We supply ready-to-fly craft to firms that build survey and light delivery systems; they strap on their own battery pack and load.
They ask for a ten-inch long-range FPV quadcopter: radio-piloted, with a live picture from the nose.

1. Volume is 2,000 a year. It is a middle-priced product.
2. It carries a 2.5 kg payload as well as a pack of up to 2 kg.
3. Without payload it hovers for at least 25 minutes on a 2 kg pack.
4. It weighs no more than 1.2 kg without the pack.
5. Over the turning propellers it measures no more than 650 mm either way. With its antennas it stands no higher than 180 mm.
6. It runs on a six-cell pack, 22.2 V nominal, with an XT60 connector: 60 A continuous, 120 A for 3 s in any 30 s.
7. Customers swap in their own parts. Boards sit on a 30.5 mm square of M3 screws, motors on four M3 screws on a 19 mm circle, and the camera is 19 mm wide with M2 side holes.
8. The frame bears 41 N of upward thrust at every motor.
9. The camera sets by hand from level to 35 degrees up.
10. It works with 915 MHz control radios and 5.8 GHz analogue video receivers.
11. If the control link is lost, it comes down by itself. A satellite receiver can be added later, to bring it home.
12. It flies in dry weather, 0 to 40 °C, from flat ground.
13. A broken arm or propeller can be changed with hand tools.
14. The maker is a small multirotor assembler that works at benches. It doesn't cut carbon-fibre laminate.

# The design

**What the load asks of the rotors**

A craft of this size with a carbon frame would weigh about 900 g. I can't use carbon, so I allow 1.0 kg. With pack and payload that makes 1.0 + 2 + 2.5 = 5.5 kg, or 54 N, which is 13.5 N a rotor.

- A 254 mm disc needs at least 140 W for 13.5 N. Four need 560 W; at an estimated 56 % overall efficiency that is 1 kW, or 45 A.
- The same sum without payload gives 18 A; I count on 19 A.
- Thrust grows with power to the two-thirds. At the connector's 60 A the craft lifts 54 × (60/45)^⅔ = 65 N, and in a 120 A burst 104 N.

The frame's worst case is item 8: 41 N at each motor.

**Where the rotors go**

The blades turn level with the top plate, so they must miss the body. The 650 mm limit caps motor spacing at 650 − 254 = 396 mm.

| Choice | Option | Result |
|---|---|---|
| Layout | Square X, 275 mm | Blade tips touch the top plate's nose corners |
| | Square X, 327 mm | Clears, but each motor sits 18 mm further from the centre |
| | Plus | One propeller in front of the camera |
| | **Wide X, 275 × 327 mm** | 21 mm between front and rear tips; tips stay 36.5 mm off the centre line |
| Frame | One-piece cross | One broken arm scraps it |
| | **Four arms between two plates** | One arm is changed alone |
| Arm material | Phenolic laminate | Bends about eight times as far as aluminium |
| | 6061 aluminium | Stiff enough, but about half the yield strength of 7075 |
| | **7075 aluminium** | Chosen |
| Drive | Geared motor | Adds a gearbox to each rotor |
| | **Direct outrunner** | Has the torque without one |

**Arms that bend, and a sandwich that holds them**

Each arm is 7.5 mm thick and 9 mm wide, so three 2.8 mm motor leads lie side by side on it. Its section modulus is 9 × 7.5²/6 = 84 mm³. Where the root starts to widen, 167 mm from the motor, the stress is 41 × 167/84 = 81 MPa. 7075-T6 yields near 500 MPa. The tip rises about 3 mm.

Three slots under the leads save weight. At the innermost, two 2.5 mm legs carry 41 × 89/47 = 78 MPa, about the same as the root.

The arms lie between a 3 mm clamp plate and a 2.5 mm deck, with three M3 screws each. Two motors a side bend the sandwich with 82 N × 163.5 mm. Over the 10.25 mm between plate centres that is 1.3 kN. The clamp plate has 34 × 3 mm of metal on the centre line, so it sees 13 MPa. Front to rear, 82 N × 137.5 mm on the 19 × 3 mm beside the vent gives 19 MPa; 6061-T6 yields near 275 MPa. A 2 mm brace on each side keeps front and rear arms from swinging.

**Pack on top, boards between**

The craft stands on its arm screws, so there is no room for a load beneath. Pack and payload are strapped to the top plate, on eight 35 mm standoffs. In a burst they press with 4.5 kg × 104 N/5.5 kg = 85 N. Between the middle standoffs that puts about 43 MPa into the 30 × 2 mm plate.

**Motor: torque, bearings and thrust**

At 900 rpm/V the motor gives 9.55/900 = 0.0106 N m per ampere: 0.42 N m at 40 A rated and 0.64 N m at 60 A peak. I estimate 38 N at peak and 15,500 rpm. A laden hover then takes 0.64 × 13.5/38 = 0.23 N m.

Two 5 × 11 × 5 mm bearings sit in the motor base's tube, one near each end. The shaft slides through them. A screw, washer and O-ring at its lower end carry thrust into the lower bearing, and the screw's head sinks into an 8 mm hole in the arm. The air gap is 17 − 0.03 − 1.2 − 15.5 = 0.27 mm, so ring, cap and base are turned.

**Pieces and how they are made**

| Piece | Material | Process |
|---|---|---|
| Arm, side brace | aluminium 7075-T6 | routed, anodised |
| Deck, clamp plate, top plate | aluminium 6061-T6 | routed, anodised |
| Camera plate | phenolic laminate | routed |
| Standoff | aluminium 6061-T6 | turned, tapped |
| Motor base, bell cap | aluminium 6061-T6 | turned, then milled |
| Flux ring | mild steel S235 | turned from tube |
| Motor shaft | stainless steel 420 | turned, hardened, ground |
| Propellers, two hands | PA6-GF30 | injection moulded |
| Capacitor cradle | TPE | injection moulded |
| Tail mount | PA12 | nylon powder printing |
| Battery pad | EPDM rubber | die-cut |
| Two circuit boards | FR4 | etched, placed, reflowed |

Routing needs no tool for each shape, which suits 2,000 craft a year; inside corners are rounded for the cutter. Each hand of propeller runs to 4,000 a year and needs a twisted blade, so it earns a mould.

Wound stators, magnets, bearings, camera, video transmitter, radio receiver, antennas and connectors are bought.

**Leads that must not chafe**

Motor leads are taped to the arms. The battery leads are tied under the capacitor's cradle and pass through a nylon eye in the top plate's tail notch, 1.9 mm from the metal. The transmitter's 9 V lead has a five-way plug, so it can't enter the four-way 5 V sockets.

**Assembly and service**

1. Press twelve nuts into the deck; add arms, clamp plate, standoffs and braces.
2. Build and balance each motor aside, then screw it on from below.
3. Fit the cradle and speed controller; solder and tie the leads; fit the flight controller and radios.
4. Stand the camera cage in the deck, push on the tail mount, then solder on the battery plug.
5. Close the top plate. Propellers go on last.

To change an arm, cut its tape and undo the nut on its stack screw. Then take out its three root screws and its brace and motor screws, and slacken the clamp plate's other screws. The motor stays on its leads.

**Check against the brief**

| Need | Verdict |
|---|---|
| 1. Volume, price | Processes suit 2,000 a year; not costed |
| 2. Payload 2.5 kg | Hover is within motor and connector ratings; flight to be tested |
| 3. 25 minutes | To be tested; 19 A for 25 minutes takes 7.9 Ah, and a 2 kg pack should hold about 13 Ah |
| 4. 1.2 kg | About 1.0 kg by estimate; to be weighed |
| 5. Size | Met: 529 × 581 mm of 650, 158 mm high of 180 |
| 6. Supply | Connector fitted; the flight controller's current limit is to be tested |
| 7. Interfaces | Met: boards on a 30.5 mm square, M3; motors on a 19 mm circle, M3; camera 19 mm wide, M2 |
| 8. 41 N a motor | Met: 81 MPa in the arm |
| 9. Camera tilt | Met: 0 to 40 degrees, 35 asked |
| 10. Radios | Matching parts fitted; range to be tested |
| 11. Lost link | Tray and socket provided; behaviour to be tested |
| 12. Conditions | Boards to be tested at 40 °C; clearance on flat ground stays open |
| 13. Repair | Met: an arm as above, a propeller by its M5 nut |
| 14. Maker's limits | Met: no carbon laminate |

Thrust, controller heat and ground clearance are unsettled; I accept the other weak spots:

- Fully laden, continuous thrust is only 65/54 = 1.2 times the weight. The rest comes in 3 s bursts. A steep tilt or a fast descent could outlast a burst and end in a fall, so the flight controller must hold tilt to 25 degrees and sinking speed to 2 m/s; neither limit is in the model yet. At 25 degrees the craft keeps its height on 54/cos 25° = 60 N. The 65 N is under a tenth more, on an estimated efficiency, and hot air or a low pack reduces it, so this isn't shown. Thrust at 60 A must be measured at 40 °C on a nearly empty pack, and the tilt limit lowered if it falls short. Flying level, the spare 11 N slows 5.5 kg at 2 m/s², which stops the descent in about 1 s. Both limits must be proven in flight with a full load before release.
- The speed controller has no heat sink and relies on air through the open body. It would not bear all four motors at 40 A and full speed for long in still air. The pack's limit rules out that 160 A, but the heat at 60 A and 40 °C is still to be worked out; if it is too much, a heat sink must be added.
- The aluminium frame makes the craft more than a tenth heavier than carbon would.
- There are no legs. The ends of the brace screws are drawn 0.15 mm above flat ground, so rough ground will touch them. An M3 × 12 screw may be 0.35 mm over length, so flat ground can too: feet under the clamp plate must lift the craft.
- At some tilts the lens stands 1.4 mm ahead of its side plates.
- Without a satellite receiver, a lost link means landing where it is.

design.py (build123d, millimetres) builds the pieces and their assembly, and ends with product, the parts list, where each made piece names the folder of its shop programs. Its other words: bodies: what moves as one, the first standing still; joins: how the copies of a body hold; joints: a tree, each at 0 in the pose drawn; holds_by: the pair that keeps a setting, or hand, or load; stops: copies that meet at the end of a range; cables: drawn only; order: each copy with the way it comes from, and how far; show: about six seconds of the product at work; in_place: wound, tied or threaded where it sits; yearly: how many are made in a year; spec: the ratings, loads, sizes and flows of such a product; drives: what moves each axis; tools: tool points with their payload; balances: it walks, flies, swims or balances. Part 1 of 2:

FILE: design.py
"""Ten-inch long-range FPV quadcopter with side braces. x to the nose, y to its left, z up."""
import functools
import math

from build123d import *


# ---------------------------------------------------------------- frame
MOTOR_X, MOTOR_Y, ARM_ANGLE = 137.5, 163.5, 54
ARM_T, ARM_W = 7.5, 9
CLAMP_T, DECK_T, TOP_T, BRACE_T, CHEEK_T = 3, 2.5, 2, 2, 2.5
M3_CLEAR, M2_CLEAR, PRESS_NUT_HOLE, PRESS_NUT_H = 3.2, 2.2, 4.2, 1.5
M3_CORE, TAP_RUN_OUT = 2.5, 1.5
STANDOFF_D, STANDOFF_L, STANDOFF_THREAD = 5, 35, 9
BUTTON_HEAD_D, BUTTON_HEAD_H = 5.7, 1.65  # ISO 7380 M3
CLAMP_Z = BUTTON_HEAD_H  # the craft stands on the heads of the arm screws
ARM_Z = CLAMP_Z + CLAMP_T
DECK_Z = ARM_Z + ARM_T
FLOOR_Z = DECK_Z + DECK_T
TOP_Z = FLOOR_Z + STANDOFF_L
BRACE_Z = ARM_Z - BRACE_T
QUARTERS = [(-1, -1), (1, -1), (1, 1), (-1, 1)]  # rear right, front right, front left, rear left
SIDES = (-1, 1)

STACK_PITCH = 30.5  # standard 30.5 x 30.5 M3 board pattern
STACK_AT = (STACK_PITCH / 2, STACK_PITCH / 2)
ARM_NUT_AT, MID_POST_AT, NOSE_POST_AT, TAIL_POST_AT = (24, 20), (35.5, 9.5), (90, 15.5), (-98, 10)
MOTOR_PCD, MOTOR_RELIEF_D = 19, 8  # standard motor face: four M3 on a 19 mm circle
BRACE_HOLES = [(-54, 9), (-62, 9)]  # along and across the arm, from the motor

# Outlines are corners (x, y, radius)
ARM_TIP = (28, 0, 2.5)
ARM_PAD = [(19, 7, 12), (12, 9, 6), (7, 11.5, 4), (0, 9, 4), (-8, 12, 3.5), (-16, ARM_W / 2, 6)]
ARM_WINDOW = [(23.5, 0, 1.6), (12.5, 5.5, 1.6), (12.5, -5.5, 1.6)]
ARM_TAB = [(-45, ARM_W / 2, 3), (-49, 12.5, 3), (-67, 12.5, 3), (-70, ARM_W / 2, 2.5)]
ARM_FLARES = [(-169, ARM_W / 2, 8), (-172, -ARM_W / 2, 8)]
ARM_ROOT_WINDOW = [(16.5, 3, 1.6), (32, 3, 1.6), (29, 12, 3), (22, 14.5, 3), (15.5, 9, 3)]  # saves weight in aluminium
ARM_SLOT_X, ARM_SLOTS, ARM_SLOT_PITCH, ARM_SLOT_L, ARM_SLOT_W = -55, 3, 25, 22, 4  # under the leads, where the arm bends least, likewise
ARM_ROOT = [(22.5, 25, 4), (10, 16, 4), (14, 0.1, 2), (36, 0.1, 3), (42, 9, 4)]  # in the craft's frame; the roots butt in pairs
BRACE_WAIST, BRACE_END = (38, 122.5, 150), [(104.5, 131, 2), (104.5, 126, 3), (96.5, 115, 3)]
BRACE_SLOT = [(90, 122.5, 1.1), (93, 127.5, 1.1), (52, 122, 1.1)]
CLAMP_QUARTER = [(6, 17.5, 20), (23, 25, 5), (36, 22, 5), (42, 13, 4)]
CLAMP_VENT_D, CLAMP_WINDOW = 16, [(30, 8, 3), (13, 8, 3), (13, -8, 3), (30, -8, 3)]
DECK_HALF = [(102, 4, 2), (105, 7.5, 2), (105, 15, 2), (98, 21, 6), (88, 23, 4), (82, 17, 3), (48, 19, 6), (38, 23, 6), (24, 25, 5),
             (12, 21.5, 10), (-12, 21.5, 10), (-24, 25, 5), (-38, 23, 6), (-44, 20.2, 4), (-54, 20.2, 3.5), (-57, 12, 3), (-73, 12, 3),
             (-76, 20.2, 3), (-84.5, 20.2, 3.5), (-87, 12.5, 2), (-94, 16, 3), (-103, 15, 3)]
DECK_HOLE_X, DECK_HOLE_D = 51, 7
TOP_HALF = [(92, 3, 3), (96, 7.5, 1.5), (101.5, 7.5, 1.5), (101.5, 14, 2), (93, 20, 4), (86, 20, 4), (80, 14, 4), (49, 14, 6), (44, 15, 6),
            (-36, 15, 20), (-78, 10.5, 5), (-87, 14.5, 4), (-101, 14.5, 3), (-104, 8, 1.5), (-99, 6.3, 3), (-90.2, 6.3, 1.5)]
TOP_NOSE_WINDOW = [(83, 0, 2), (77, 5.5, 2), (52, 5.5, 2), (47, 0, 2)]
TOP_TAIL_WINDOW = [(-39, 0, 2), (-47, 9.5, 2), (-71, 5.5, 2), (-76, 0, 2)]
TOP_SMA_X, SMA_HOLE = -84, 6.5  # standard SMA bulkhead hole
PAD_L, PAD_W, PAD_T, PAD_R = 62, 30, 2, 1
TAPE_AT, TAPE_W, TAPE_T = (-80, -143), 16, 0.3

# Camera cage
CAMERA_W, CAMERA_AT, CAMERA_TILT = 19, (98, 0, FLOOR_Z + 18.5), 30  # standard 19 mm micro camera with M2 side holes
CAMERA_BACK, CAMERA_FRONT, LENS_D, LENS_REACH, CAMERA_TAP = 10, 3, 14, 14, 3.5
CHEEK_SQUEEZE = 0.1  # the plates are taller than the standoffs, so that the top plate clamps them
CHEEK_H, CHEEK_Z = STANDOFF_L + CHEEK_SQUEEZE, FLOOR_Z - CHEEK_SQUEEZE / 2
CHEEK_NOSE = [(104, 0, 1), (112, 16.5, 5), (112, 21.5, 5), (103.5, CHEEK_H, 1)]
CHEEK_BACK = [(86, CHEEK_H, 1), (84, 10, 3), (70, 9, 2), (70, 0, 1)]
TILT_RANGE, LOCK_R = 40, 6  # the lock screw runs in an arc slot under the pivot
TAB_L, TAB_RELIEF_D, TAB_PLAY, TAB_SLOT_L = 7, 2.2, 0.1, 6.3  # the tabs' corners bear on the slots' round ends
LOWER_TABS_X, UPPER_TAB_X = (79, 96), 94
CHEEK_Y = (CAMERA_W + CHEEK_T) / 2

# ---------------------------------------------------------------- motor: 3115 outrunner, 900 rpm/V, 12 slots, 14 poles; z from the arm's top
BEARING_BORE, BEARING_D, BEARING_W, INNER_RING_D, OUTER_RING_BORE = 5, 11, 5, 6.9, 7.3  # 685ZZ
BASE_D, BASE_T, BASE_LUG_R, BASE_WAIST_R, BASE_FILLET = 26, 4.5, 3.3, 8, 2.2
TUBE_D, TUBE_SHOULDER_D, TUBE_BORE = 13.96, 15, 9.5
STATOR_D, STATOR_BORE, STATOR_H, STATOR_Z, SLOTS = 31, 14, 15, 7.5, 12
YOKE_D, TOOTH_W, SHOE_T, SLOT_MOUTH = 17.6, 2.4, 0.9, 1.8
COIL_IN, COIL_OUT, COIL_W_IN, COIL_W_OUT, COIL_END = 9, 14.1, 4.6, 6.8, 2
TUBE_TOP = STATOR_Z + STATOR_H
BEARINGS_Z = (2, TUBE_TOP - BEARING_W)
BELL_D, RING_Z, RING_H = 37, 6.5, 18
RING_BORE = 34  # its 1.5 mm wall carries the magnets' flux at under 1.7 T
POLES, MAGNET_T, MAGNET_ARC, GLUE_GAP = 14, 1.2, 19, 0.03
COMB_W, COMB_H, SPIGOT_BORE, SPIGOT_PLAY = 1.8, 1.5, 32.2, 0.02  # teeth on the cap's spigot space the magnets
COMB_Z, MAGNET_GAP = TUBE_TOP - COMB_H, 360 / POLES - MAGNET_ARC
PUTTY_T, PUTTY_H, PUTTY_ARC = 1.2, 0.8, 40  # each bell is balanced to G6.3, with as much putty as it needs
RIM_Z = RING_Z + RING_H
RIM_H, RIM_CHAMFER, RIM_BORE = 2.5, 1, 32.4
SEAT_D, SEAT_Z, SPOKE_T, SPOKE_RISE = 13, 33, 2.5, 4
CAP_HUB_Z = RIM_Z + RIM_H + SPOKE_RISE - SPOKE_T
SPOKE_PAIRS, SPOKE_W, SPOKE_ROOT_R, SPOKE_END, WINDOW_IN_R, WINDOW_R = 6, 1.3, 7.2, (17.3, 0.6), 7.5, 0.8
SHAFT_D, SHAFT_TOP, SHAFT_THREAD, SHAFT_TAP = 5, 49.5, 9.5, 7  # M5 propeller shaft
SHAFT_PRESS, COLLAR_D, FLANGE_D, FLANGE_H = 0.012, 6.6, 7.6, 1.5  # p5 in the cap, which the propeller's nut clamps on the flange
O_RING_CORD, O_RING_GAP, WASHER_T = 1, 0.8, 0.5
SHAFT_Z = BEARINGS_Z[0] - O_RING_GAP
LEAD_IN, EDGE_BREAK = 0.3, 0.2
BEARING_PRESS, JOURNAL_PLAY = 0.01, 0.01  # seats N7; the journal, f5, slides through both bearings, and the O-ring preloads them

# ---------------------------------------------------------------- propeller: 10 x 5 inch, three blades
BLADES, HUB_D, HUB_H, HUB_BORE, DRAFT = 3, 16, 8.5, 5.1, 1
HUB_POCKETS, HUB_POCKET_D, HUB_POCKET_R, HUB_POCKET_H = 6, 2.4, 5.3, 6  # cored from below
GATE_POCKET_D, GATE_POCKET_H, GATE_SINK = 8, 0.8, 0.5  # the ring gate lies below the nut's seat, and a countersink cuts it off
GATE_Z = HUB_H - GATE_POCKET_H
BLADE_EDGE = 0.6  # land at the leading and trailing edge
# radius, leading edge (y, z), trailing edge (y, z), thickness, camber
BLADE_ROWS = [(4.5, 5, 6.6, -5, 1.6, 3.2, 0.2), (12, 7.2, 7.2, -7.2, 1.2, 3.2, 0.3), (22, 8.8, 7.8, -9.2, 0.7, 2.9, 0.5),
              (35, 9.8, 8, -10.2, 0.6, 2.6, 0.7), (50, 10.2, 8, -9.6, 1, 2.3, 0.8), (65, 10, 7.6, -8.4, 1.9, 2, 0.8),
              (80, 9.4, 6.9, -7, 2.8, 1.8, 0.7), (95, 8, 6.2, -5.7, 3.3, 1.5, 0.6), (108, 6.4, 5.6, -4.8, 3.5, 1.3, 0.4),
              (119, 4.4, 5.1, -4.2, 3.6, 1.1, 0.3), (127, 2.4, 4.7, -3.6, 3.7, 1, 0.2)]
CHORD_STEPS = (0, 0.06, 0.18, 0.35, 0.55, 0.78, 1)
FULLNESS = (0, 0.5, 0.88, 1, 0.84, 0.46, 0)
ROTOR_ANGLES = (189, 3, 28, 87)
ROTOR_HANDS = (-1, 1, -1, 1)  # 1 turns anticlockwise from above
PROP_NUT_AF, PROP_NUT_FLANGE, PROP_NUT_H = 8, 11.8, 6.8  # DIN 6926 M5

# ---------------------------------------------------------------- boards and radios
BOARD_T, BOARD_HOLE, BOARD_R = 1.6, 4, 3
GROMMET_D, GROMMET_H, GROMMET_LIP = 6.5, 6.5, 1.5
STACK_Z = FLOOR_Z + PRESS_NUT_H
STACK_TOP = STACK_Z + 2 * GROMMET_H
ESC_Z, FC_Z = (STACK_Z + k * GROMMET_H - GROMMET_LIP - BOARD_T for k in (1, 2))
ESC_L, ESC_W, FC_SIZE = 50, 48, 39
ESC_TAB_X, ESC_TAB_W = -30, 19  # for the battery leads
PHASE_HOLE, BATTERY_HOLE = 1.7, 2.8  # plated, in the solder pads
PHASE_PITCH, PHASE_Y, BATTERY_PAD, CAP_PAD = 5.8, 21.7, (-26.7, 4), (-23, 2.5)
CAP_D, CAP_L, CAP_LEG_D, CAP_LEG_HOLE, CAP_LEAN, CAP_RISE, CAP_NECK = 10, 20, 0.6, 0.9, 19, 9, 2.5
CAP_SLEEVE_D = 1.3  # silicone sleeves on its legs
SH_PITCH, SH_H, SH_DEPTH, SH_WALL, SH_ENTRY, SH_GRIP, SH_TIGHT = 1, 2.9, 4.3, 0.4, 3, 2, 0.04  # JST SH side-entry socket and plug
VIDEO_WAYS = 5  # the 9 V lead has a plug of its own width, which enters no 5 V socket
# socket: ways, x and y of its mouth, the way it faces, z of the board's face, upside down
SOCKETS = {"esc": (8, ESC_L / 2 - 1, 0, 0, ESC_Z, True), "fc": (8, FC_SIZE / 2 - 1, 0, 0, FC_Z, True),
           "camera": (4, FC_SIZE / 2 - 1, 6, 0, FC_Z + BOARD_T, False), "video": (VIDEO_WAYS, -3.5, 1 - FC_SIZE / 2, -90, FC_Z + BOARD_T, False),
           "radio": (4, -6.5, FC_SIZE / 2 - 1, 90, FC_Z + BOARD_T, False), "satellite": (6, 6.2, 1 - FC_SIZE / 2, -90, FC_Z + BOARD_T, False)}
VTX_X, VTX_L, VTX_W, VTX_BASE_H, VTX_LUG_T, VTX_LUG_D = -65, 34, 24, 4, 1, 7
VTX_FINS, VTX_FIN_PITCH, VTX_FIN_T, VTX_FIN_H, VTX_FIN_X = 9, 2.5, 1.2, 3, -6
MMCX_X, MMCX_Z, MMCX_D, MMCX_SIZE, VTX_SOCKET_X = -9, 2.2, 2.4, 4, 7  # standard MMCX socket
RX_X, RX_SIZE = -88, (10, 18, 3.5)
XT60_AT, XT60_RISE = (-115.5, -4, FLOOR_Z + 50), 42
XT60_W, XT60_T, XT60_L, XT60_PINS, XT60_SHEATH = 16, 8.2, 16, 7.2, 8  # Amass XT60H-M
XT60_GRIP, XT60_CATCH = (0.3, 9, 10), (0.6, 5, 2)  # recess in each face, and the sheath's catch: deep, wide, long

# Tail mount: its sloping plate carries the video antenna and a tray for an optional satellite receiver
MOUNT_AT, MOUNT_LEAN = (-113, 0, FLOOR_Z + 24.5), 34
MOUNT_W, MOUNT_WALL, MOUNT_PLATE_T, SLEEVE_D, PRINT_PLAY = 24, 2.5, 2.5, 8, 0.5
SLEEVE_GRIP, SLEEVE_SLIT, SLEEVE_SHORT = 0.1, 1.5, 0.4  # slit sleeves spring onto the standoffs, and end under the top plate
PLATE_FROM, PLATE_TO, TRAY_FROM, TRAY_H, TRAY_WALL = -22.5, 10, -6.5, 5.5, 1.5
TRAY_LUG_W, TRAY_LUG_H = 5, 1.5
TRAY_SLOT_AT, TRAY_SLOT = -10.5, (3.5, 9)  # for the satellite receiver's plug
TRUSS_FROM, TRUSS_TO, TRUSS_Z = -131, -100, FLOOR_Z + 1
TRUSS_WINDOWS = [[(-121, 8.5, 0.8), (-103.5, 10.5, 0.8), (-103.5, 3, 0.8), (-115, 3, 0.8)], [(-120, 11.5, 0.6), (-103.5, 23, 0.8), (-103.5, 13, 0.8)]]  # z from its foot
DIPOLE_AT, DIPOLE_L, DIPOLE_D, DIPOLE_TIP, DIPOLE_HUB_D, DIPOLE_HUB_L, CLIP_THROAT = (-126.5, 0, FLOOR_Z + 4.5), 148, 1.2, (2.2, 14), 4, 26, 3.4
STEM_D, STEM_L, CLIP_GRIP = 3.4, 8, 0.2
NEST_WALL, FORK_L, ANTENNA_TIE_AT = 1.6, 4.2, 6  # a bridge over the hub, with a fork and a tongue for the stem
SMA_D, SMA_PITCH, SMA_AF, SMA_L, SMA_NUT_T, SMA_TAIL = 6.35, 0.706, 8, 11, 1.8, 8  # SMA, 1/4-36 UNS
WHIP_FROM, WHIP_TO, WHIP_D, WHIP_CAP_D, WHIP_CAP_H, COUPLING_L = 4, 138, 3.4, 16, 11.5, 9
WHIP_LID_H, WHIP_LID_STEP = 2, 0.3
MOTOR_LEAD_D, BATTERY_LEAD_D, SIGNAL_D = 2.8, 4.4, 0.8  # 16, 12 and 30 AWG silicone wire
BATTERY_LEAD_Z = ESC_Z + BOARD_T + BATTERY_LEAD_D / 2
TIE_W, TIE_T, TIE_HEAD, TIE_LIP = 2.5, 1, 4, 1  # a lip keeps each tie on its seat

# The battery leads touch no metal: they are tied under the capacitor's cradle, and run through an eye of the tail mount that lines the top plate's notch
GUIDE_AT, GUIDE_RISE, GUIDE_WALL, GUIDE_BORE, GUIDE_SPAN, LEAD_TIE_AT = (-99.5, 0, TOP_Z), 30, 1.3, 9, (-7, 1), -11.5
GUIDE_BAR_AT, GUIDE_BAR_D = (-93.2, 1.5), 4  # the leads bend round it to the pack; z from the top plate's underside
GUIDE_CHEEK = [(-102.4, -2.9, 1), (-95.2, -7, 1), (-91.1, -1, 2), (-91.1, 3.6, 1.5), (-102.4, 3.6, 1.5)]
CRADLE_X, CRADLE_L, CRADLE_W, CRADLE_H, CRADLE_R, CRADLE_TOP, CRADLE_GRIP = -39, 13, 13.2, 13, 1, FLOOR_Z + 22, 0.2
CRADLE_FACES, CRADLE_LEAD_AT, CRADLE_SPAN, CAP_TIE_AT = (-7, -1), (-7.9, 2.75), (8, 21.5), 19  # across and along the capacitor's axis

ON_BASE = (Align.CENTER, Align.CENTER, Align.MIN)
FROM_TOP = (Align.CENTER, Align.CENTER, Align.MAX)


# ---------------------------------------------------------------- helpers
def rounded(corners):
    """A face through corners (x, y, radius)."""
    points = [Vector(c[0], c[1]) for c in corners]
    arcs = []
    for k, (corner, here) in enumerate(zip(corners, points)):
        back, ahead = (points[k - 1] - here).normalized(), (points[(k + 1) % len(points)] - here).normalized()
        half, radius = math.acos(back.dot(ahead)) / 2, corner[2]
        run, bulge = radius / math.tan(half), radius / math.sin(half) - radius
        arcs.append((here + back * run, here + (back + ahead).normalized() * bulge, here + ahead * run))
    edges = []
    for arc, following in zip(arcs, arcs[1:] + arcs[:1]):
        if (arc[0] - arc[2]).length > 1e-6:
            edges.append(Edge.make_three_point_arc(*arc))
        edges.append(Edge.make_line(arc[2], following[0]))
    face = Face(Wire(edges))
    return face if face.normal_at().Z > 0 else -face


def drawn_round(circles, grow=0):
    """The face inside a band that is drawn round circles (x, y, radius), taken anticlockwise."""
    pairs = list(zip(circles, circles[1:] + circles[:1]))
    normals = [math.degrees(math.atan2(b[1] - a[1], b[0] - a[0]) - math.acos((a[2] - b[2]) / math.dist(a[:2], b[:2]))) for a, b in pairs]

    def rim(circle, angle):
        return Vector(circle[:2]) + polar(circle[2] + grow, angle)
    edges = []
    for (here, following), before, after in zip(pairs, normals[-1:] + normals, normals):
        if here[2] + grow:
            edges.append(Edge.make_three_point_arc(rim(here, before), rim(here, before + (after - before) % 360 / 2), rim(here, after)))
        edges.append(Edge.make_line(rim(here, after), rim(following, after)))
    return Face(Wire(edges))


def both_sides(half):
    """Corners of the left half, and their mirror images on the right."""
    return half + [(x, -y, r) for x, y, r in reversed(half) if y]


def both_ends(half):
    return half + [(-x, y, r) for x, y, r in reversed(half)]


def four(at):
    return [(sx * at[0], sy * at[1]) for sx, sy in QUARTERS]


def pair(at):
    return [(at[0], side * at[1]) for side in SIDES]


def on_arm(x, y):
    """A point of the craft, in the frame of the front left arm."""
    v = Vector(x - MOTOR_X, y - MOTOR_Y).rotate(Axis.Z, -ARM_ANGLE)
    return v.X, v.Y


def off_arm(along, across):
    """A point of the front left arm, in the frame of the craft."""
    v = Vector(along, across).rotate(Axis.Z, ARM_ANGLE)
    return MOTOR_X + v.X, MOTOR_Y + v.Y


def polar(radius, angle):
    return radius * math.cos(math.radians(angle)), radius * math.sin(math.radians(angle))


MOTOR_HOLES = [polar(MOTOR_PCD / 2, 45 + 90 * k) for k in range(4)]
BRACE_SCREWS = [(end * x, y) for end in SIDES for x, y in (off_arm(*h) for h in BRACE_HOLES)]
POSTS = four(MID_POST_AT) + pair(NOSE_POST_AT) + pair(TAIL_POST_AT)
CRADLE_POSTS = pair((-MID_POST_AT[0], MID_POST_AT[1]))
VTX_SCREWS = [(VTX_X + x, y) for x, y in four(STACK_AT)]
MOUNT_PLANE = Location(MOUNT_AT, (0, -MOUNT_LEAN, 0))
GUIDE = Location(GUIDE_AT, (0, GUIDE_RISE - 90, 0))  # z runs along the battery leads, x up from them
CAN = Location((CAP_PAD[0], 0, ESC_Z + BOARD_T + CAP_RISE), (0, CAP_LEAN - 90, 0))  # likewise along the capacitor
STEM = Location(DIPOLE_AT, (0, 90, 180))  # and along the control antenna's stem


# ---------------------------------------------------------------- frame pieces
def make_arm():
    """Around the motor's axis. Turned over, the same arm serves the other hand."""
    root, root_window = ([(*on_arm(x, y), r) for x, y, r in corners] for corners in (ARM_ROOT, ARM_ROOT_WINDOW))
    far_pad = [(x, -y, r) for x, y, r in reversed(ARM_PAD)]
    with BuildPart() as arm:
        with BuildSketch():
            add(rounded([ARM_TIP, *ARM_PAD, *ARM_TAB, ARM_FLARES[0], *root, ARM_FLARES[1], *far_pad]))
            for window in (ARM_WINDOW, root_window):
                add(rounded(window), mode=Mode.SUBTRACT)
            with Locations((ARM_SLOT_X, 0)):
                with GridLocations(ARM_SLOT_PITCH, 0, ARM_SLOTS, 1):
                    SlotOverall(ARM_SLOT_L, ARM_SLOT_W, mode=Mode.SUBTRACT)
        extrude(amount=ARM_T)
        Hole(MOTOR_RELIEF_D / 2)
        with Locations(*MOTOR_HOLES, *BRACE_HOLES, *[on_arm(*p) for p in (STACK_AT, ARM_NUT_AT, MID_POST_AT)]):
            Hole(M3_CLEAR / 2)
    return arm.part


def make_side_brace():
    with BuildPart() as brace:
        with BuildSketch():
            add(rounded(both_ends([BRACE_WAIST, *BRACE_END])))
            for end in SIDES:
                add(rounded([(end * x, y, r) for x, y, r in BRACE_SLOT]), mode=Mode.SUBTRACT)
        extrude(amount=BRACE_T)
        with Locations(*BRACE_SCREWS):
            Hole(M3_CLEAR / 2)
    return brace.part


def make_clamp_plate():
    with BuildPart() as plate:
        with BuildSketch():
            add(rounded(both_sides(both_ends(CLAMP_QUARTER[::-1]))))
            with PolarLocations(0, 2):
                add(rounded(CLAMP_WINDOW), mode=Mode.SUBTRACT)
        extrude(amount=CLAMP_T)
        Hole(CLAMP_VENT_D / 2)
        with Locations(*four(STACK_AT), *four(ARM_NUT_AT), *four(MID_POST_AT)):
            Hole(M3_CLEAR / 2)
    return plate.part


def make_deck():
    with BuildPart() as deck:
        with BuildSketch():
            add(rounded(both_sides(DECK_HALF)))
            with Locations(*[p for x in LOWER_TABS_X for p in pair((x, CHEEK_Y))]):
                SlotCenterToCenter(TAB_SLOT_L, CHEEK_T + TAB_PLAY, mode=Mode.SUBTRACT)
        extrude(amount=DECK_T)
        Hole(CLAMP_VENT_D / 2)
        with Locations((DECK_HOLE_X, 0)):
            Hole(DECK_HOLE_D / 2)
        with Locations(*POSTS):
            Hole(M3_CLEAR / 2)
        with Locations(*four(STACK_AT), *four(ARM_NUT_AT), *VTX_SCREWS):
            Hole(PRESS_NUT_HOLE / 2)
    return deck.part


def make_top_plate():
    with BuildPart() as plate:
        with BuildSketch():
            add(rounded(both_sides(TOP_HALF)))
            for window in (TOP_NOSE_WINDOW, TOP_TAIL_WINDOW):
                add(rounded(both_sides(window)), mode=Mode.SUBTRACT)
            with Locations(*pair((UPPER_TAB_X, CHEEK_Y))):
                SlotCenterToCenter(TAB_SLOT_L, CHEEK_T + TAB_PLAY, mode=Mode.SUBTRACT)
        extrude(amount=TOP_T)
        with Locations((TOP_SMA_X, 0)):
            Hole(SMA_HOLE / 2)
        with Locations(*POSTS):
            Hole(M3_CLEAR / 2)
    return plate.part


def make_camera_plate():
    """Lies flat: y is the height above the deck. The tabs' roots are relieved, so that the plate seats."""
    pivot = (CAMERA_AT[0], CAMERA_AT[2] - CHEEK_Z)
    tabs = [(x, 0, -DECK_T) for x in LOWER_TABS_X] + [(UPPER_TAB_X, CHEEK_H, TOP_T)]
    with BuildPart() as plate:
        with BuildSketch():
            add(rounded(CHEEK_NOSE + CHEEK_BACK))
            for x, y, reach in tabs:
                with Locations((x, y)):
                    RectangleRounded(TAB_L, 2 * abs(reach), 2 * LEAD_IN)
                with Locations(*[(x + side * (TAB_L + TAB_RELIEF_D) / 2, y) for side in SIDES]):
                    Circle(TAB_RELIEF_D / 2, mode=Mode.SUBTRACT)
            for start in (-90, 90):
                with BuildLine(mode=Mode.PRIVATE):
                    track = CenterArc(pivot, LOCK_R, start, TILT_RANGE)
                SlotArc(track, M2_CLEAR, mode=Mode.SUBTRACT)
        extrude(amount=CHEEK_T)
        with Locations(pivot):
            Hole(M2_CLEAR / 2)
    return plate.part


def make_standoff():
    with BuildPart() as post:
        Cylinder(STANDOFF_D / 2, STANDOFF_L, align=ON_BASE)
        chamfer(post.edges().filter_by(GeomType.CIRCLE), EDGE_BREAK)
        with Locations(Location(), Location((0, 0, STANDOFF_L), (180, 0, 0))):
            Cylinder(3 / 2, STANDOFF_THREAD, align=ON_BASE, mode=Mode.SUBTRACT)  # M3
            Cylinder(M3_CORE / 2, STANDOFF_THREAD + TAP_RUN_OUT, align=ON_BASE, mode=Mode.SUBTRACT)
    return post.part


def make_battery_pad():
    with BuildPart() as pad:
        with BuildSketch():
            RectangleRounded(PAD_L, PAD_W, PAD_R)
        extrude(amount=PAD_T)
    return pad.part


def make_tape_wrap():
    """Cloth tape round the arm and its three leads; z from the arm's top."""
    def section(grow):
        w, low, high = ARM_W / 2 + grow, -ARM_T - grow, MOTOR_LEAD_D + 0.1 + grow
        return rounded([(-w, low, grow), (w, low, grow), (w, high, 1.2 + grow), (-w, high, 1.2 + grow)])
    with BuildPart() as tape:
        with BuildSketch(Plane.YZ):
            add(section(TAPE_T))
            add(section(0), mode=Mode.SUBTRACT)
        extrude(amount=TAPE_W / 2, both=True)
    return tape.part


def make_tie(half):
    """A cable tie drawn tight round a bundle, with its head on the -x side. half: the bundle's corners and rounds on the left, from +x to -x."""
    with BuildPart() as tie:
        with BuildSketch():
            add(drawn_round(both_sides(half), TIE_T))
            add(drawn_round(both_sides(half)), mode=Mode.SUBTRACT)
        extrude(amount=TIE_W / 2, both=True)
        with Locations((min(x - r for x, _, r in half) - TIE_T / 2, 0, 0)):
            Box(TIE_HEAD - TIE_T, TIE_HEAD, TIE_HEAD, align=(Align.MAX, Align.CENTER, Align.CENTER))
    return tie.part


def make_cable_tie():
    """Round both battery leads and the tail mount's tongue."""
    r = BATTERY_LEAD_D / 2
    return make_tie([(0, r, r), (-r - GUIDE_WALL, 2 * r, 0)])


def make_capacitor_tie():
    """Round the can, its cradle and both battery leads."""
    return make_tie([(0, 0, CAP_D / 2), *[(x, CRADLE_W / 2 - CRADLE_GRIP, 0) for x in reversed(CRADLE_FACES)], (*CRADLE_LEAD_AT, BATTERY_LEAD_D / 2)])


def make_antenna_tie():
    """Round the control antenna's stem and the tongue over it."""
    return make_tie([(DIPOLE_HUB_D / 2 + NEST_WALL, STEM_D / 2, 0), (0, 0, STEM_D / 2)])


def make_capacitor_cradle():
    """In the craft's frame. Its soft sleeves grip two standoffs; the can lies in its trough, the battery leads in two grooves beneath"""
    under, over = (Plane(CAN * Location((x, 0, 0), (0, 90, 0))) for x in CRADLE_FACES)
    foot = Plane.XY.offset(CRADLE_TOP - CRADLE_H)
    with BuildPart() as cradle:
        with BuildSketch(foot):
            with Locations((CRADLE_X, 0)):
                RectangleRounded(CRADLE_L, CRADLE_W, CRADLE_R)
        extrude(amount=2 * CRADLE_H, taper=DRAFT)
        split(bisect_by=over, keep=Keep.BOTTOM)
        with BuildSketch(foot):
            with Locations(*CRADLE_POSTS):
                Circle(SLEEVE_D / 2)
        extrude(amount=CRADLE_H, taper=DRAFT)
        split(bisect_by=under, keep=Keep.TOP)
        with BuildSketch(Plane(CAN)):
            Circle(CAP_D / 2)
            with Locations(*pair(CRADLE_LEAD_AT)):
                Circle(BATTERY_LEAD_D / 2)
        extrude(amount=2 * CAP_L, mode=Mode.SUBTRACT)
        with Locations(*[(x, y, CRADLE_TOP) for x, y in CRADLE_POSTS]):
            Hole((STANDOFF_D - CRADLE_GRIP) / 2)
        chamfer(cradle.edges(Select.LAST).filter_by(GeomType.ELLIPSE).filter_by(lambda e: e.is_closed), LEAD_IN)
    return cradle.part


def make_tail_mount():
    """In the craft's frame."""
    slope, guide, stem = Plane(MOUNT_PLANE), Plane(GUIDE), Plane(STEM)
    edge = [slope.from_local_coords((s, 0, 0)) for s in (PLATE_TO, PLATE_FROM)]
    under = slope.from_local_coords((PLATE_FROM, 0, -MOUNT_PLATE_T))
    truss = [(TRUSS_FROM, TRUSS_Z), (TRUSS_TO, TRUSS_Z), (TRUSS_TO, edge[0].Z), (edge[0].X, edge[0].Z), (edge[1].X, edge[1].Z), (under.X, under.Z)]
    hub, nest, sleeve_l = (DIPOLE_AT[0], DIPOLE_AT[2]), DIPOLE_HUB_D / 2 + NEST_WALL, STANDOFF_L - SLEEVE_SHORT
    bore_r, lead_r, guide_w = (STANDOFF_D - SLEEVE_GRIP) / 2, BATTERY_LEAD_D / 2, GUIDE_BORE + 2 * GUIDE_WALL
    with BuildPart() as mount:
        for y in (-MOUNT_W / 2 + MOUNT_WALL, MOUNT_W / 2):
            with BuildSketch(Plane.XZ.offset(-y)):
                Polygon(*truss, align=None)
                for window in TRUSS_WINDOWS:
                    add(rounded([(x, TRUSS_Z + z, r) for x, z, r in window]), mode=Mode.SUBTRACT)
                with Locations(hub):  # clip for the control antenna, open downward
                    Rectangle(CLIP_THROAT, DIPOLE_HUB_D, align=(Align.CENTER, Align.MAX), mode=Mode.SUBTRACT)
                with Locations((DIPOLE_AT[0], TRUSS_Z)):
                    Trapezoid(DIPOLE_HUB_D + 1, 1.5, 60, align=(Align.CENTER, Align.MIN), mode=Mode.SUBTRACT)
            extrude(amount=MOUNT_WALL)

        # Sloping plate and tray
        with BuildSketch(slope):
            with Locations(((PLATE_FROM + PLATE_TO) / 2, 0)):
                Rectangle(PLATE_TO - PLATE_FROM, MOUNT_W)
            Circle((SMA_D + PRINT_PLAY) / 2, mode=Mode.SUBTRACT)
            with Locations((TRAY_SLOT_AT, 0)):
                RectangleRounded(*TRAY_SLOT, 1, mode=Mode.SUBTRACT)
        extrude(amount=-MOUNT_PLATE_T)
        with BuildSketch(slope):
            with Locations(((PLATE_FROM + TRAY_FROM) / 2, 0)):
                Rectangle(TRAY_FROM - PLATE_FROM, MOUNT_W)
                RectangleRounded(TRAY_FROM - PLATE_FROM - 2 * TRAY_WALL, MOUNT_W - 2 * TRAY_WALL, 1, mode=Mode.SUBTRACT)
        extrude(amount=TRAY_H)
        with Locations(MOUNT_PLANE * Pos(PLATE_FROM, 0, TRAY_H)):
            Box(TRAY_WALL + TIE_LIP, TRAY_LUG_W, TRAY_LUG_H, align=(Align.MIN, Align.CENTER, Align.MIN))

        # Nest of the control antenna: the fork stops it sideways, the tongue takes its tie
        with Locations(DIPOLE_AT):
            Box(2 * nest, MOUNT_W - 2 * MOUNT_WALL, nest, align=ON_BASE)
        with Locations(STEM * Pos(nest, 0, DIPOLE_HUB_D / 2)):
            from_top = (Align.MAX, Align.CENTER, Align.MIN)
            Box(nest + STEM_D / 2, STEM_D + 2 * NEST_WALL, FORK_L - DIPOLE_HUB_D / 2, align=from_top)
            Box(nest - STEM_D / 4, STEM_D, STEM_L + TIE_LIP / 2 - DIPOLE_HUB_D / 2, align=from_top)
        with Locations(STEM * Pos(nest, 0, STEM_L)):
            Box(TIE_LIP, STEM_D, TIE_LIP, align=(Align.MIN, Align.CENTER, Align.CENTER))
        with BuildSketch(stem):
            Circle((STEM_D - CLIP_GRIP) / 2)
            Rectangle(STEM_D, STEM_D - CLIP_GRIP, align=(Align.MAX, Align.CENTER))
        extrude(amount=STEM_L + TIE_LIP, mode=Mode.SUBTRACT)
        with BuildSketch(Plane.XZ):
            with Locations(hub):
                Circle((DIPOLE_HUB_D - CLIP_GRIP) / 2)
        extrude(amount=MOUNT_W / 2, both=True, mode=Mode.SUBTRACT)

        # Eye for the battery leads: two cheeks, a round bar in front, and a saddle that runs on as a tongue for their tie
        for y in (-GUIDE_BORE / 2, guide_w / 2):
            with BuildSketch(Plane.XZ.offset(-y)):
                add(rounded([(x, TOP_Z + z, r) for x, z, r in GUIDE_CHEEK]))
            extrude(amount=GUIDE_WALL)
        with Locations(Location((GUIDE_BAR_AT[0], 0, TOP_Z + GUIDE_BAR_AT[1]), (90, 0, 0))):
            Cylinder(GUIDE_BAR_D / 2, GUIDE_BORE)
        tongue = LEAD_TIE_AT - TIE_HEAD / 2 - TIE_LIP
        for (start, end), width, thickness in ((GUIDE_SPAN, GUIDE_BORE + GUIDE_WALL, GUIDE_WALL), ((tongue, GUIDE_SPAN[0]), 2 * BATTERY_LEAD_D, GUIDE_WALL),
                                               ((tongue, tongue + TIE_LIP), 2 * BATTERY_LEAD_D, GUIDE_WALL + TIE_LIP)):
            with BuildSketch(guide.offset(start)):
                with Locations((-lead_r, 0)):
                    Rectangle(thickness, width, align=(Align.MAX, Align.CENTER))
            extrude(amount=end - start)

        # Sleeves, each with a web to the eye
        with Locations(*[(x, y, FLOOR_Z + sleeve_l) for x, y in pair((TAIL_POST_AT[0], guide_w / 2))]):
            Box(SLEEVE_D / 2, 2 * GUIDE_WALL - LEAD_IN, SLEEVE_D / 2, align=FROM_TOP)
        with Locations(*[(x, y, FLOOR_Z) for x, y in pair(TAIL_POST_AT)]):
            Cylinder(SLEEVE_D / 2, sleeve_l, align=ON_BASE)
            Cylinder(bore_r, sleeve_l, align=ON_BASE, mode=Mode.SUBTRACT)
            Cone(bore_r + 2 * LEAD_IN, bore_r, 2 * LEAD_IN, align=ON_BASE, mode=Mode.SUBTRACT)
            Box(SLEEVE_D / 2, SLEEVE_SLIT, sleeve_l, align=(Align.MIN, Align.CENTER, Align.MIN), mode=Mode.SUBTRACT)
    return mount.part


# ---------------------------------------------------------------- motor pieces
def base_profile():
    """Half section of the motor base as turned, (radius, z)."""
    seat, land, c = (BEARING_D - BEARING_PRESS) / 2, TUBE_BORE / 2, LEAD_IN
    return [(seat + c, 0), (BASE_D / 2, 0), (BASE_D / 2, BASE_T), (TUBE_SHOULDER_D / 2, BASE_T), (TUBE_SHOULDER_D / 2, STATOR_Z),
            (TUBE_D / 2, STATOR_Z), (TUBE_D / 2, TUBE_TOP - c), (TUBE_D / 2 - c, TUBE_TOP), (seat + c, TUBE_TOP), (seat, TUBE_TOP - c),
            (seat, BEARINGS_Z[1]), (land, BEARINGS_Z[1]), (land, BEARINGS_Z[0] + BEARING_W), (seat, BEARINGS_Z[0] + BEARING_W), (seat, c)]


def base_cross():
    """The base's foot: four lugs, with room for air and the leads between them."""
    with BuildSketch() as cross:
        Circle(BASE_WAIST_R)
        for angle in (45, -45):
            SlotCenterToCenter(MOTOR_PCD, 2 * BASE_LUG_R, rotation=angle)
        fillet([v for v in cross.vertices() if abs(math.hypot(v.X, v.Y) - BASE_WAIST_R) < 1e-3], BASE_FILLET)
    return cross.sketch


def make_motor_base():
    foot = base_cross()
    with BuildPart() as base:
        with BuildSketch(Plane.XZ):
            Polygon(*base_profile(), align=None)
        revolve(axis=Axis.Z)
        extrude(foot, amount=TUBE_TOP, mode=Mode.INTERSECT)
        with Locations(*MOTOR_HOLES):
            Cylinder(3 / 2, BASE_T, align=ON_BASE, mode=Mode.SUBTRACT)  # M3
    return base.part


def make_stator_core():
    with BuildPart() as core:
        with BuildSketch():
            Circle(STATOR_D / 2)
            Circle(STATOR_D / 2 - SHOE_T, mode=Mode.SUBTRACT)
            with PolarLocations(STATOR_D / 2, SLOTS, 180 / SLOTS):
                Rectangle(4 * SHOE_T, SLOT_MOUTH, mode=Mode.SUBTRACT)
            with PolarLocations(0, SLOTS):
                Rectangle((STATOR_D - SHOE_T) / 2, TOOTH_W, align=(Align.MIN, Align.CENTER))
            Circle(YOKE_D / 2)
            Circle(STATOR_BORE / 2, mode=Mode.SUBTRACT)
        extrude(amount=STATOR_H)
    return core.part


def make_stator_winding():
    """Twelve coils, joined by their cross-overs under the yoke."""
    with BuildPart() as coil:
        for radius, width in ((COIL_IN, COIL_W_IN), (COIL_OUT, COIL_W_OUT)):
            with BuildSketch(Plane.YZ.offset(radius)):
                with Locations((0, STATOR_H / 2)):
                    RectangleRounded(width, STATOR_H + 2 * COIL_END, COIL_END)
        loft(ruled=True)
        Box(STATOR_D, TOOTH_W, STATOR_H, align=ON_BASE, mode=Mode.SUBTRACT)
    with BuildPart() as winding:
        with PolarLocations(0, SLOTS):
            add(coil.part)
        with BuildSketch(Plane.XY.offset(-COIL_END / 4)):
            Circle(COIL_IN + 1)
            Circle(COIL_IN - 1, mode=Mode.SUBTRACT)
        extrude(amount=-COIL_END / 2)
    return winding.part


def make_ring(outside, bore, height, edge=0):
    with BuildPart() as ring:
        with BuildSketch():
            Circle(outside / 2)
            Circle(bore / 2, mode=Mode.SUBTRACT)
        extrude(amount=height)
        if edge:
            chamfer(ring.edges().filter_by(GeomType.CIRCLE).group_by(SortBy.RADIUS)[-1], edge)
    return ring.part


def make_flux_ring():
    with BuildPart() as ring:
        Cylinder(BELL_D / 2, RING_H, align=ON_BASE)
        Hole(RING_BORE / 2)
        chamfer(ring.edges().filter_by(GeomType.CIRCLE), EDGE_BREAK)
    return ring.part


def make_arc(thickness, height, angle, gap=0):
    """A piece of a ring that lies in the flux ring's bore."""
    with BuildPart() as arc:
        with BuildSketch(Plane.XZ):
            with Locations((RING_BORE / 2 - gap, 0)):
                Rectangle(thickness, height, align=(Align.MAX, Align.MIN))
        revolve(axis=Axis.Z, revolution_arc=angle)
    return arc.part


def make_magnet():
    return make_arc(MAGNET_T, STATOR_H, MAGNET_ARC, GLUE_GAP)


def make_balancing_putty():
    return make_arc(PUTTY_T, PUTTY_H, PUTTY_ARC)


def cap_profile():
    """Half section of the bell cap as turned, (radius, z): hub, sloping web, rim, and the spigot that enters the flux ring."""
    bore, spigot, rim_top, c = SHAFT_D / 2, (RING_BORE - SPIGOT_PLAY) / 2, RIM_Z + RIM_H, LEAD_IN
    web_top = rim_top + SPOKE_RISE
    return [(bore + c, CAP_HUB_Z), (SEAT_D / 2, CAP_HUB_Z),
            (SPIGOT_BORE / 2, rim_top - SPOKE_T), (SPIGOT_BORE / 2, COMB_Z), (spigot - c, COMB_Z), (spigot, COMB_Z + c), (spigot, RIM_Z),
            (BELL_D / 2, RIM_Z), (BELL_D / 2, rim_top - RIM_CHAMFER), (BELL_D / 2 - RIM_CHAMFER, rim_top), (RIM_BORE / 2, rim_top),
            (SEAT_D / 2, web_top), (SEAT_D / 2, SEAT_Z - c), (SEAT_D / 2 - c, SEAT_Z), (bore, SEAT_Z), (bore, CAP_HUB_Z + c)]


def cap_windows():
    """One sixth of the star: the slim window inside a pair of spokes, and the wide one between two pairs."""
    step = 360 / SPOKE_PAIRS
    root, end = Vector(*polar(SPOKE_ROOT_R, step / 2)), Vector(*SPOKE_END)
    way = (end - root).normalized()
    aside = Vector(-way.Y, way.X) * (SPOKE_W / 2)
    inner, outer = root - aside, (root + aside).rotate(Axis.Z, -step / 2)
    half = inner.Y + (WINDOW_IN_R - inner.X) * way.Y / way.X
    slim = rounded([(WINDOW_IN_R, half, WINDOW_R), (WINDOW_IN_R, -half, WINDOW_R), (inner.X - inner.Y * way.X / way.Y, 0, WINDOW_R)])
    way = way.rotate(Axis.Z, -step / 2)
    apex, far = outer - way * (outer.Y / way.Y), outer + way * BELL_D
    with BuildSketch() as wide:
        Polygon((apex.X, 0), (far.X, far.Y), (far.X, -far.Y), align=None)
        Circle(RIM_BORE / 2 - LEAD_IN, mode=Mode.INTERSECT)
        fillet(wide.vertices(), WINDOW_R)
    return [slim, wide.face().rotate(Axis.Z, step / 2)]


def make_bell_cap():
    windows = cap_windows()
    with BuildPart() as cap:
        with BuildSketch(Plane.XZ):
            Polygon(*cap_profile(), align=None)
        revolve(axis=Axis.Z)
        with BuildSketch():
            with PolarLocations(0, SPOKE_PAIRS):
                add(windows)
        extrude(amount=SEAT_Z, mode=Mode.SUBTRACT)
        with BuildSketch(Plane.XY.offset(COMB_Z)):  # a notch for each magnet
            Circle(BELL_D / 2)
            with PolarLocations(SPIGOT_BORE / 2, POLES):
                Rectangle(2 * MAGNET_T, COMB_W, mode=Mode.SUBTRACT)
        extrude(amount=COMB_H, mode=Mode.SUBTRACT)
    return cap.part


def shaft_profile():
    """Half section: journal, collar on the upper bearing, flange and press seat for the cap, propeller seat and M5 end."""
    r, journal, seat, c = SHAFT_D / 2, (SHAFT_D - JOURNAL_PLAY) / 2, (SHAFT_D + SHAFT_PRESS) / 2, LEAD_IN
    flange_z = CAP_HUB_Z - FLANGE_H
    return [(journal - c, SHAFT_Z), (journal, SHAFT_Z + c), (journal, TUBE_TOP), (COLLAR_D / 2, TUBE_TOP), (COLLAR_D / 2, flange_z - (FLANGE_D - COLLAR_D) / 2),
            (FLANGE_D / 2, flange_z), (FLANGE_D / 2, CAP_HUB_Z), (seat, CAP_HUB_Z), (seat, SEAT_Z - 2 * c), (r, SEAT_Z), (r, SHAFT_TOP - 2 * c), (r - 2 * c, SHAFT_TOP)]


def make_motor_shaft():
    with BuildPart() as shaft:
        with BuildSketch(Plane.XZ):
            Polygon((0, SHAFT_Z), *shaft_profile(), (0, SHAFT_TOP), align=None)
        revolve(axis=Axis.Z)
        with Locations((0, 0, SHAFT_Z)):
            Cylinder(3 / 2, SHAFT_TAP, align=ON_BASE, mode=Mode.SUBTRACT)  # M3 for the retaining screw
            Cylinder(M3_CORE / 2, SHAFT_TAP + TAP_RUN_OUT, align=ON_BASE, mode=Mode.SUBTRACT)
    return shaft.part


def make_o_ring():
    with BuildPart() as ring:
        Torus((SHAFT_D + O_RING_CORD) / 2, O_RING_CORD / 2)
    return ring.part


# ---------------------------------------------------------------- propellers
def blade_line(row, side):
    """Points of a blade section from leading to trailing edge: side 1 its back, -1 its face, 0 its camber line."""
    radius, lead_y, lead_z, trail_y, trail_z, thick, camber = row
    return [Vector(radius, lead_y + (trail_y - lead_y) * s,
                   lead_z + (trail_z - lead_z) * s + 4 * camber * s * (1 - s) + side * (BLADE_EDGE + (thick - BLADE_EDGE) * full) / 2)
            for s, full in zip(CHORD_STEPS, FULLNESS)]


def blade_section(row):
    back, face = blade_line(row, 1), blade_line(row, -1)
    return Face(Wire([Edge.make_spline(back, parameters=list(CHORD_STEPS)), Edge.make_line(back[-1], face[-1]),
                      Edge.make_spline(face, parameters=list(CHORD_STEPS)), Edge.make_line(face[0], back[0])]))


@functools.cache
def make_propeller_ccw():
    with BuildPart() as blade:
        loft([blade_section(row) for row in BLADE_ROWS])
    taper = math.tan(math.radians(DRAFT))
    with BuildPart() as propeller:
        Cone(HUB_D / 2, HUB_D / 2 - HUB_H * taper / 2, HUB_H, align=ON_BASE)
        with PolarLocations(0, BLADES):
            add(blade.part)
        with BuildSketch(Plane.XZ):  # bore, countersink and gate pocket
            Polygon((0, 0), (HUB_BORE / 2 + HUB_H * taper / 2, 0), (HUB_BORE / 2, GATE_Z - GATE_SINK), (HUB_BORE / 2 + GATE_SINK, GATE_Z),
                    (GATE_POCKET_D / 2 - GATE_POCKET_H * taper, GATE_Z), (GATE_POCKET_D / 2, HUB_H), (0, HUB_H), align=None)
        revolve(axis=Axis.Z, mode=Mode.SUBTRACT)
        with PolarLocations(HUB_POCKET_R, HUB_POCKETS, 180 / HUB_POCKETS):
            Cone(HUB_POCKET_D / 2, HUB_POCKET_D / 2 - HUB_POCKET_H * taper, HUB_POCKET_H, align=ON_BASE, mode=Mode.SUBTRACT)
    return propeller.part


def make_propeller_cw():
    with BuildPart() as propeller:
        add(make_propeller_ccw())
        mirror(about=Plane.XZ, mode=Mode.REPLACE)
    return propeller.part


def make_prop_nut():
    with BuildPart() as nut:
        with BuildSketch(Plane.XZ):
            Polygon((0, 0), (PROP_NUT_FLANGE / 2, 0), (PROP_NUT_FLANGE / 2, 1), (PROP_NUT_AF / 2 - 0.2, 2), (PROP_NUT_AF / 2 - 0.2, PROP_NUT_H - 0.6),
                    (PROP_NUT_AF / 2 - 0.8, PROP_NUT_H), (0, PROP_NUT_H), align=None)
        revolve(axis=Axis.Z)
        with BuildSketch():
            RegularPolygon(PROP_NUT_AF / 2, 6, major_radius=False)
        extrude(amount=PROP_NUT_H - 1.8)
        Hole(SHAFT_D / 2)
    return nut.part


# ---------------------------------------------------------------- boards
def esc_outline():
    x, y, tab = ESC_L / 2, ESC_W / 2, ESC_TAB_W / 2
    return rounded(both_sides([(x, y, BOARD_R), (-x, y, BOARD_R), (-x, tab, 1.5), (ESC_TAB_X, tab, 2)]))


def fc_outline():
    return rounded([(x, y, BOARD_R) for x, y in four((FC_SIZE / 2, FC_SIZE / 2))])


def make_speed_controller():
    with BuildPart() as board:
        extrude(esc_outline(), amount=BOARD_T)
        with Locations(*four(STACK_AT)):
            Hole(BOARD_HOLE / 2)
        with Locations(*pair(CAP_PAD)):
            Hole(CAP_LEG_HOLE / 2)
        with Locations(*pair(BATTERY_PAD)):
            Hole(BATTERY_HOLE / 2)
        with GridLocations(PHASE_PITCH, 2 * PHASE_Y, 6, 2):
            Hole(PHASE_HOLE / 2)
    return board.part


def make_flight_controller():
    with BuildPart() as board:
        extrude(fc_outline(), amount=BOARD_T)
        with Locations(*four(STACK_AT)):
            Hole(BOARD_HOLE / 2)
    return board.part


def make_grommet():
    with BuildPart() as grommet:
        Cylinder(GROMMET_D / 2, GROMMET_H, align=ON_BASE)
        chamfer(grommet.edges().filter_by(GeomType.CIRCLE), 0.5)
        with BuildSketch(Plane.XY.offset(GROMMET_H - GROMMET_LIP)):
            Circle(GROMMET_D)
            Circle(BOARD_HOLE / 2, mode=Mode.SUBTRACT)
        extrude(amount=-BOARD_T, mode=Mode.SUBTRACT)
        Hole(3 / 2)
    return grommet.part


def make_capacitor():
    """Around the middle of its two holes, on the board's top. It leans back over the battery leads."""
    can = Plane(Location((0, 0, CAP_RISE), CAN.orientation))
    with BuildPart() as capacitor:
        with BuildSketch(can.offset(CAP_NECK)):
            Circle(CAP_D / 2)
        extrude(amount=CAP_L)
        fillet(capacitor.edges().filter_by(GeomType.CIRCLE), 0.6)
        for _, y in pair(CAP_PAD):
            with BuildLine():
                FilletPolyline((0, y, 0), (0, y, CAP_RISE), can.from_local_coords((0, y, CAP_NECK + 1)), radius=1)
            with BuildSketch():
                with Locations((0, y)):
                    Circle(CAP_SLEEVE_D / 2)
            sweep()
            with Locations((0, y, 0)):
                Cylinder(CAP_LEG_D / 2, BOARD_T + 0.5, align=FROM_TOP)
    return capacitor.part


def make_socket(ways):
    """JST SH, side entry: the mouth at x = 0 faces +x. The slot lies off centre, which keys the plug."""
    with BuildPart() as socket:
        Box(SH_DEPTH, (ways + 2) * SH_PITCH, SH_H, align=(Align.MAX, Align.CENTER, Align.MIN))
        with Locations((0, 0, SH_WALL)):
            Box(SH_ENTRY, (ways + 1) * SH_PITCH, SH_H - 2.5 * SH_WALL, align=(Align.MAX, Align.CENTER, Align.MIN), mode=Mode.SUBTRACT)
    return socket.part

def make_plug(ways):
    with BuildPart() as plug:
        with Locations((0, 0, SH_WALL)):
            Box(SH_ENTRY, (ways + 1) * SH_PITCH + SH_TIGHT, SH_H - 2.5 * SH_WALL, align=(Align.MAX, Align.CENTER, Align.MIN))
        with Locations((0, 0, SH_WALL / 2)):
            Box(SH_GRIP, (ways + 2) * SH_PITCH, SH_H - SH_WALL, align=(Align.MIN, Align.CENTER, Align.MIN))
    return plug.part


# ---------------------------------------------------------------- bought modules
CAMERA_SOCKET = Location((-CAMERA_BACK, 0, 4.5), (0, 0, 180))
VTX_SOCKET = Location((VTX_SOCKET_X, -VTX_W / 2, 0.8), (0, 0, -90))


def socket_room(ways):
    with BuildPart() as room:
        with Locations((0, 0, SH_WALL)):
            Box(SH_ENTRY, (ways + 1) * SH_PITCH, SH_H - 2.5 * SH_WALL, align=(Align.MAX, Align.CENTER, Align.MIN))
    return room.part


def make_camera():
    """Around its pivot, looking along +x."""
    room = CAMERA_SOCKET * socket_room(4)
    with BuildPart() as camera:
        with BuildSketch(Plane.YZ.offset(-CAMERA_BACK)):
            RectangleRounded(CAMERA_W, CAMERA_W, 2.5)
        extrude(amount=CAMERA_BACK + CAMERA_FRONT)
        with BuildSketch():
            Polygon((0, 0), (0, LENS_D / 2 + 0.5), (CAMERA_FRONT + 2, LENS_D / 2 + 0.5), (CAMERA_FRONT + 2, LENS_D / 2 - 1), (LENS_REACH - 5, LENS_D / 2 - 1),
                    (LENS_REACH - 5, LENS_D / 2), (LENS_REACH - 0.6, LENS_D / 2), (LENS_REACH, LENS_D / 2 - 0.6), (LENS_REACH, LENS_D / 2 - 2),
                    (LENS_REACH - 1, LENS_D / 2 - 2), (LENS_REACH - 1, 0), align=None)
        revolve(axis=Axis.X)
        for side in SIDES:
            with BuildSketch(Plane.XZ.offset(side * CAMERA_W / 2)):
                with Locations((0, 0), (0, -LOCK_R)):
                    Circle(2 / 2)  # M2
            extrude(amount=-side * CAMERA_TAP, mode=Mode.SUBTRACT)
        add(room, mode=Mode.SUBTRACT)
    return camera.part


def make_lens_glass():
    with BuildPart() as glass:
        with BuildSketch():
            with BuildLine():
                Polyline((LENS_REACH - 0.8, LENS_D / 2 - 2), (LENS_REACH - 1, LENS_D / 2 - 2), (LENS_REACH - 1, 0), (LENS_REACH + 0.4, 0))
                TangentArc((LENS_REACH + 0.4, 0), (LENS_REACH - 0.8, LENS_D / 2 - 2), tangent=(0, 1))
            make_face()
        revolve(axis=Axis.X)
    return glass.part


def make_video_transmitter():
    room = VTX_SOCKET * socket_room(VIDEO_WAYS)
    with BuildPart() as vtx:
        with BuildSketch():
            RectangleRounded(VTX_L, VTX_W, 1.5)
        extrude(amount=VTX_BASE_H)
        with BuildSketch():
            with Locations(*four((STACK_PITCH / 2, STACK_PITCH / 2 - 2))):
                SlotCenterToCenter(4, VTX_LUG_D, rotation=90)
        extrude(amount=VTX_LUG_T)
        with Locations((VTX_FIN_X, 0, VTX_BASE_H)):
            with GridLocations(VTX_FIN_PITCH, 0, VTX_FINS, 1):
                Box(VTX_FIN_T, VTX_W - 2, VTX_FIN_H, align=ON_BASE)
        with Locations(*four(STACK_AT)):
            Hole(M3_CLEAR / 2)
        with BuildSketch(Plane.XZ.offset(VTX_W / 2)):
            with Locations((MMCX_X, MMCX_Z)):
                Circle(MMCX_D / 2)
        extrude(amount=-3, mode=Mode.SUBTRACT)
        add(room, mode=Mode.SUBTRACT)
    return vtx.part


def make_mmcx_plug():
    """Right-angle plug; its pin points to +y, its ferrule up."""
    with BuildPart() as plug:
        Box(MMCX_SIZE, MMCX_SIZE, MMCX_SIZE, align=(Align.CENTER, Align.MAX, Align.CENTER))
        chamfer(plug.edges(), 0.4)
        with BuildSketch(Plane.XZ):
            Circle(MMCX_D / 2)
        extrude(amount=-3)
        with Locations((0, -MMCX_SIZE / 2, 0)):
            Cylinder(MMCX_D / 2, MMCX_SIZE, align=ON_BASE)
    return plug.part


def make_receiver():
    with BuildPart() as receiver:
        Box(*RX_SIZE, align=ON_BASE)
        fillet(receiver.edges().filter_by(Axis.Y), 1)
    return receiver.part


def make_control_antenna():
    """T dipole along y; its stem points to the nose."""
    half, hub = DIPOLE_L / 2, DIPOLE_HUB_L / 2
    side = [(DIPOLE_HUB_D / 2, hub), (DIPOLE_D / 2 + 0.3, hub + 5), (DIPOLE_D / 2, hub + 5), (DIPOLE_D / 2, half - DIPOLE_TIP[1]),
            (DIPOLE_TIP[0] / 2, half - DIPOLE_TIP[1] + 1), (DIPOLE_TIP[0] / 2, half), (0, half)]
    with BuildPart() as antenna:
        with BuildSketch():
            Polygon(*side, *[(r, -y) for r, y in reversed(side)], align=None)
        revolve(axis=Axis.Y)
        with BuildSketch(Plane.YZ):
            Circle(STEM_D / 2)
        extrude(amount=STEM_L)
    return antenna.part


def make_sma_socket():
    """Bulkhead socket; z = 0 is the top of the plate that it goes through."""
    with BuildPart() as socket:
        with BuildSketch(Plane.XY.offset(-MOUNT_PLATE_T)):
            RegularPolygon(SMA_AF / 2, 6, major_radius=False)
        extrude(amount=-SMA_NUT_T)
        with Locations((0, 0, -MOUNT_PLATE_T)):
            Cylinder(SMA_D / 2, SMA_L, align=ON_BASE)
            Cylinder(1.6, SMA_TAIL, align=FROM_TOP)
    return socket.part


def make_hex_ring(flats, bore, height):
    with BuildPart() as nut:
        with BuildSketch():
            RegularPolygon(flats / 2, 6, major_radius=False)
            Circle(bore / 2, mode=Mode.SUBTRACT)
        extrude(amount=height)
    return nut.part


def make_antenna_coupling():
    with BuildPart() as coupling:
        with BuildSketch(Plane.XY.offset(WHIP_FROM)):
            RegularPolygon(SMA_AF / 2, 6, major_radius=False)
        extrude(amount=COUPLING_L - 3)
        with Locations((0, 0, WHIP_FROM)):
            Cylinder(SMA_AF / 2 - 0.7, COUPLING_L + 2, align=ON_BASE)
            Cylinder(SMA_D / 2, SMA_L - MOUNT_PLATE_T - WHIP_FROM, align=ON_BASE, mode=Mode.SUBTRACT)
    return coupling.part


def make_video_antenna():
    foot, cap, lid, cup = WHIP_FROM + COUPLING_L + 2, WHIP_TO - WHIP_CAP_H, WHIP_TO - WHIP_LID_H, WHIP_CAP_D / 2 - WHIP_LID_STEP
    with BuildPart() as antenna:
        with BuildSketch(Plane.XZ):
            Polygon((0, foot), (2.5, foot), (2.5, foot + 12), (WHIP_D / 2, foot + 14), (WHIP_D / 2, cap - 6), (2.6, cap - 4), (2.8, cap),
                    (cup, cap), (cup, lid), (WHIP_CAP_D / 2, lid), (WHIP_CAP_D / 2, WHIP_TO), (0, WHIP_TO), align=None)
        revolve(axis=Axis.Z)
        fillet([e for e in antenna.edges().filter_by(GeomType.CIRCLE) if e.radius > cup - 0.1 and not cap + 1 < e.arc_center.Z < WHIP_TO - 1], 0.8)
    return antenna.part


def xt60_section(inset):
    """The keyed section of the XT60: two corners are cut off."""
    w, t, key = XT60_W / 2 - inset, XT60_T / 2 - inset, 2.6 - inset / 2
    return rounded([(t, -w, 0.4), (t, w - key, 0.4), (t - key, w, 0.4), (key - t, w, 0.4), (-t, w - key, 0.4), (-t, -w, 0.4)])


def make_battery_plug():
    with BuildPart() as plug:
        with BuildSketch(Plane.XY.offset(XT60_SHEATH)):
            add(xt60_section(0))
        extrude(amount=XT60_L)
        with BuildSketch(Plane.XY.offset(XT60_SHEATH + XT60_L)):
            add(xt60_section(0.8))
            with Locations(*pair((0, XT60_PINS / 2))):
                Circle(3.5 / 2, mode=Mode.SUBTRACT)
        extrude(amount=-XT60_L / 2, mode=Mode.SUBTRACT)
        for (deep, wide, long), z in ((XT60_GRIP, XT60_SHEATH + 2 * XT60_CATCH[2]), (XT60_CATCH, XT60_SHEATH)):
            with Locations(*[(side * XT60_T / 2, 0, z) for side in SIDES]):
                Box(2 * deep, wide, long, align=ON_BASE, mode=Mode.SUBTRACT)
    return plug.part


def make_plug_sheath():
    with BuildPart() as sheath:
        extrude(xt60_section(0.2), amount=XT60_SHEATH)
        deep, wide, long = XT60_CATCH
        with Locations(*[(side * (XT60_T - deep) / 2, 0, XT60_SHEATH) for side in SIDES]):
            Box(deep, wide, 2 * long)
    return sheath.part
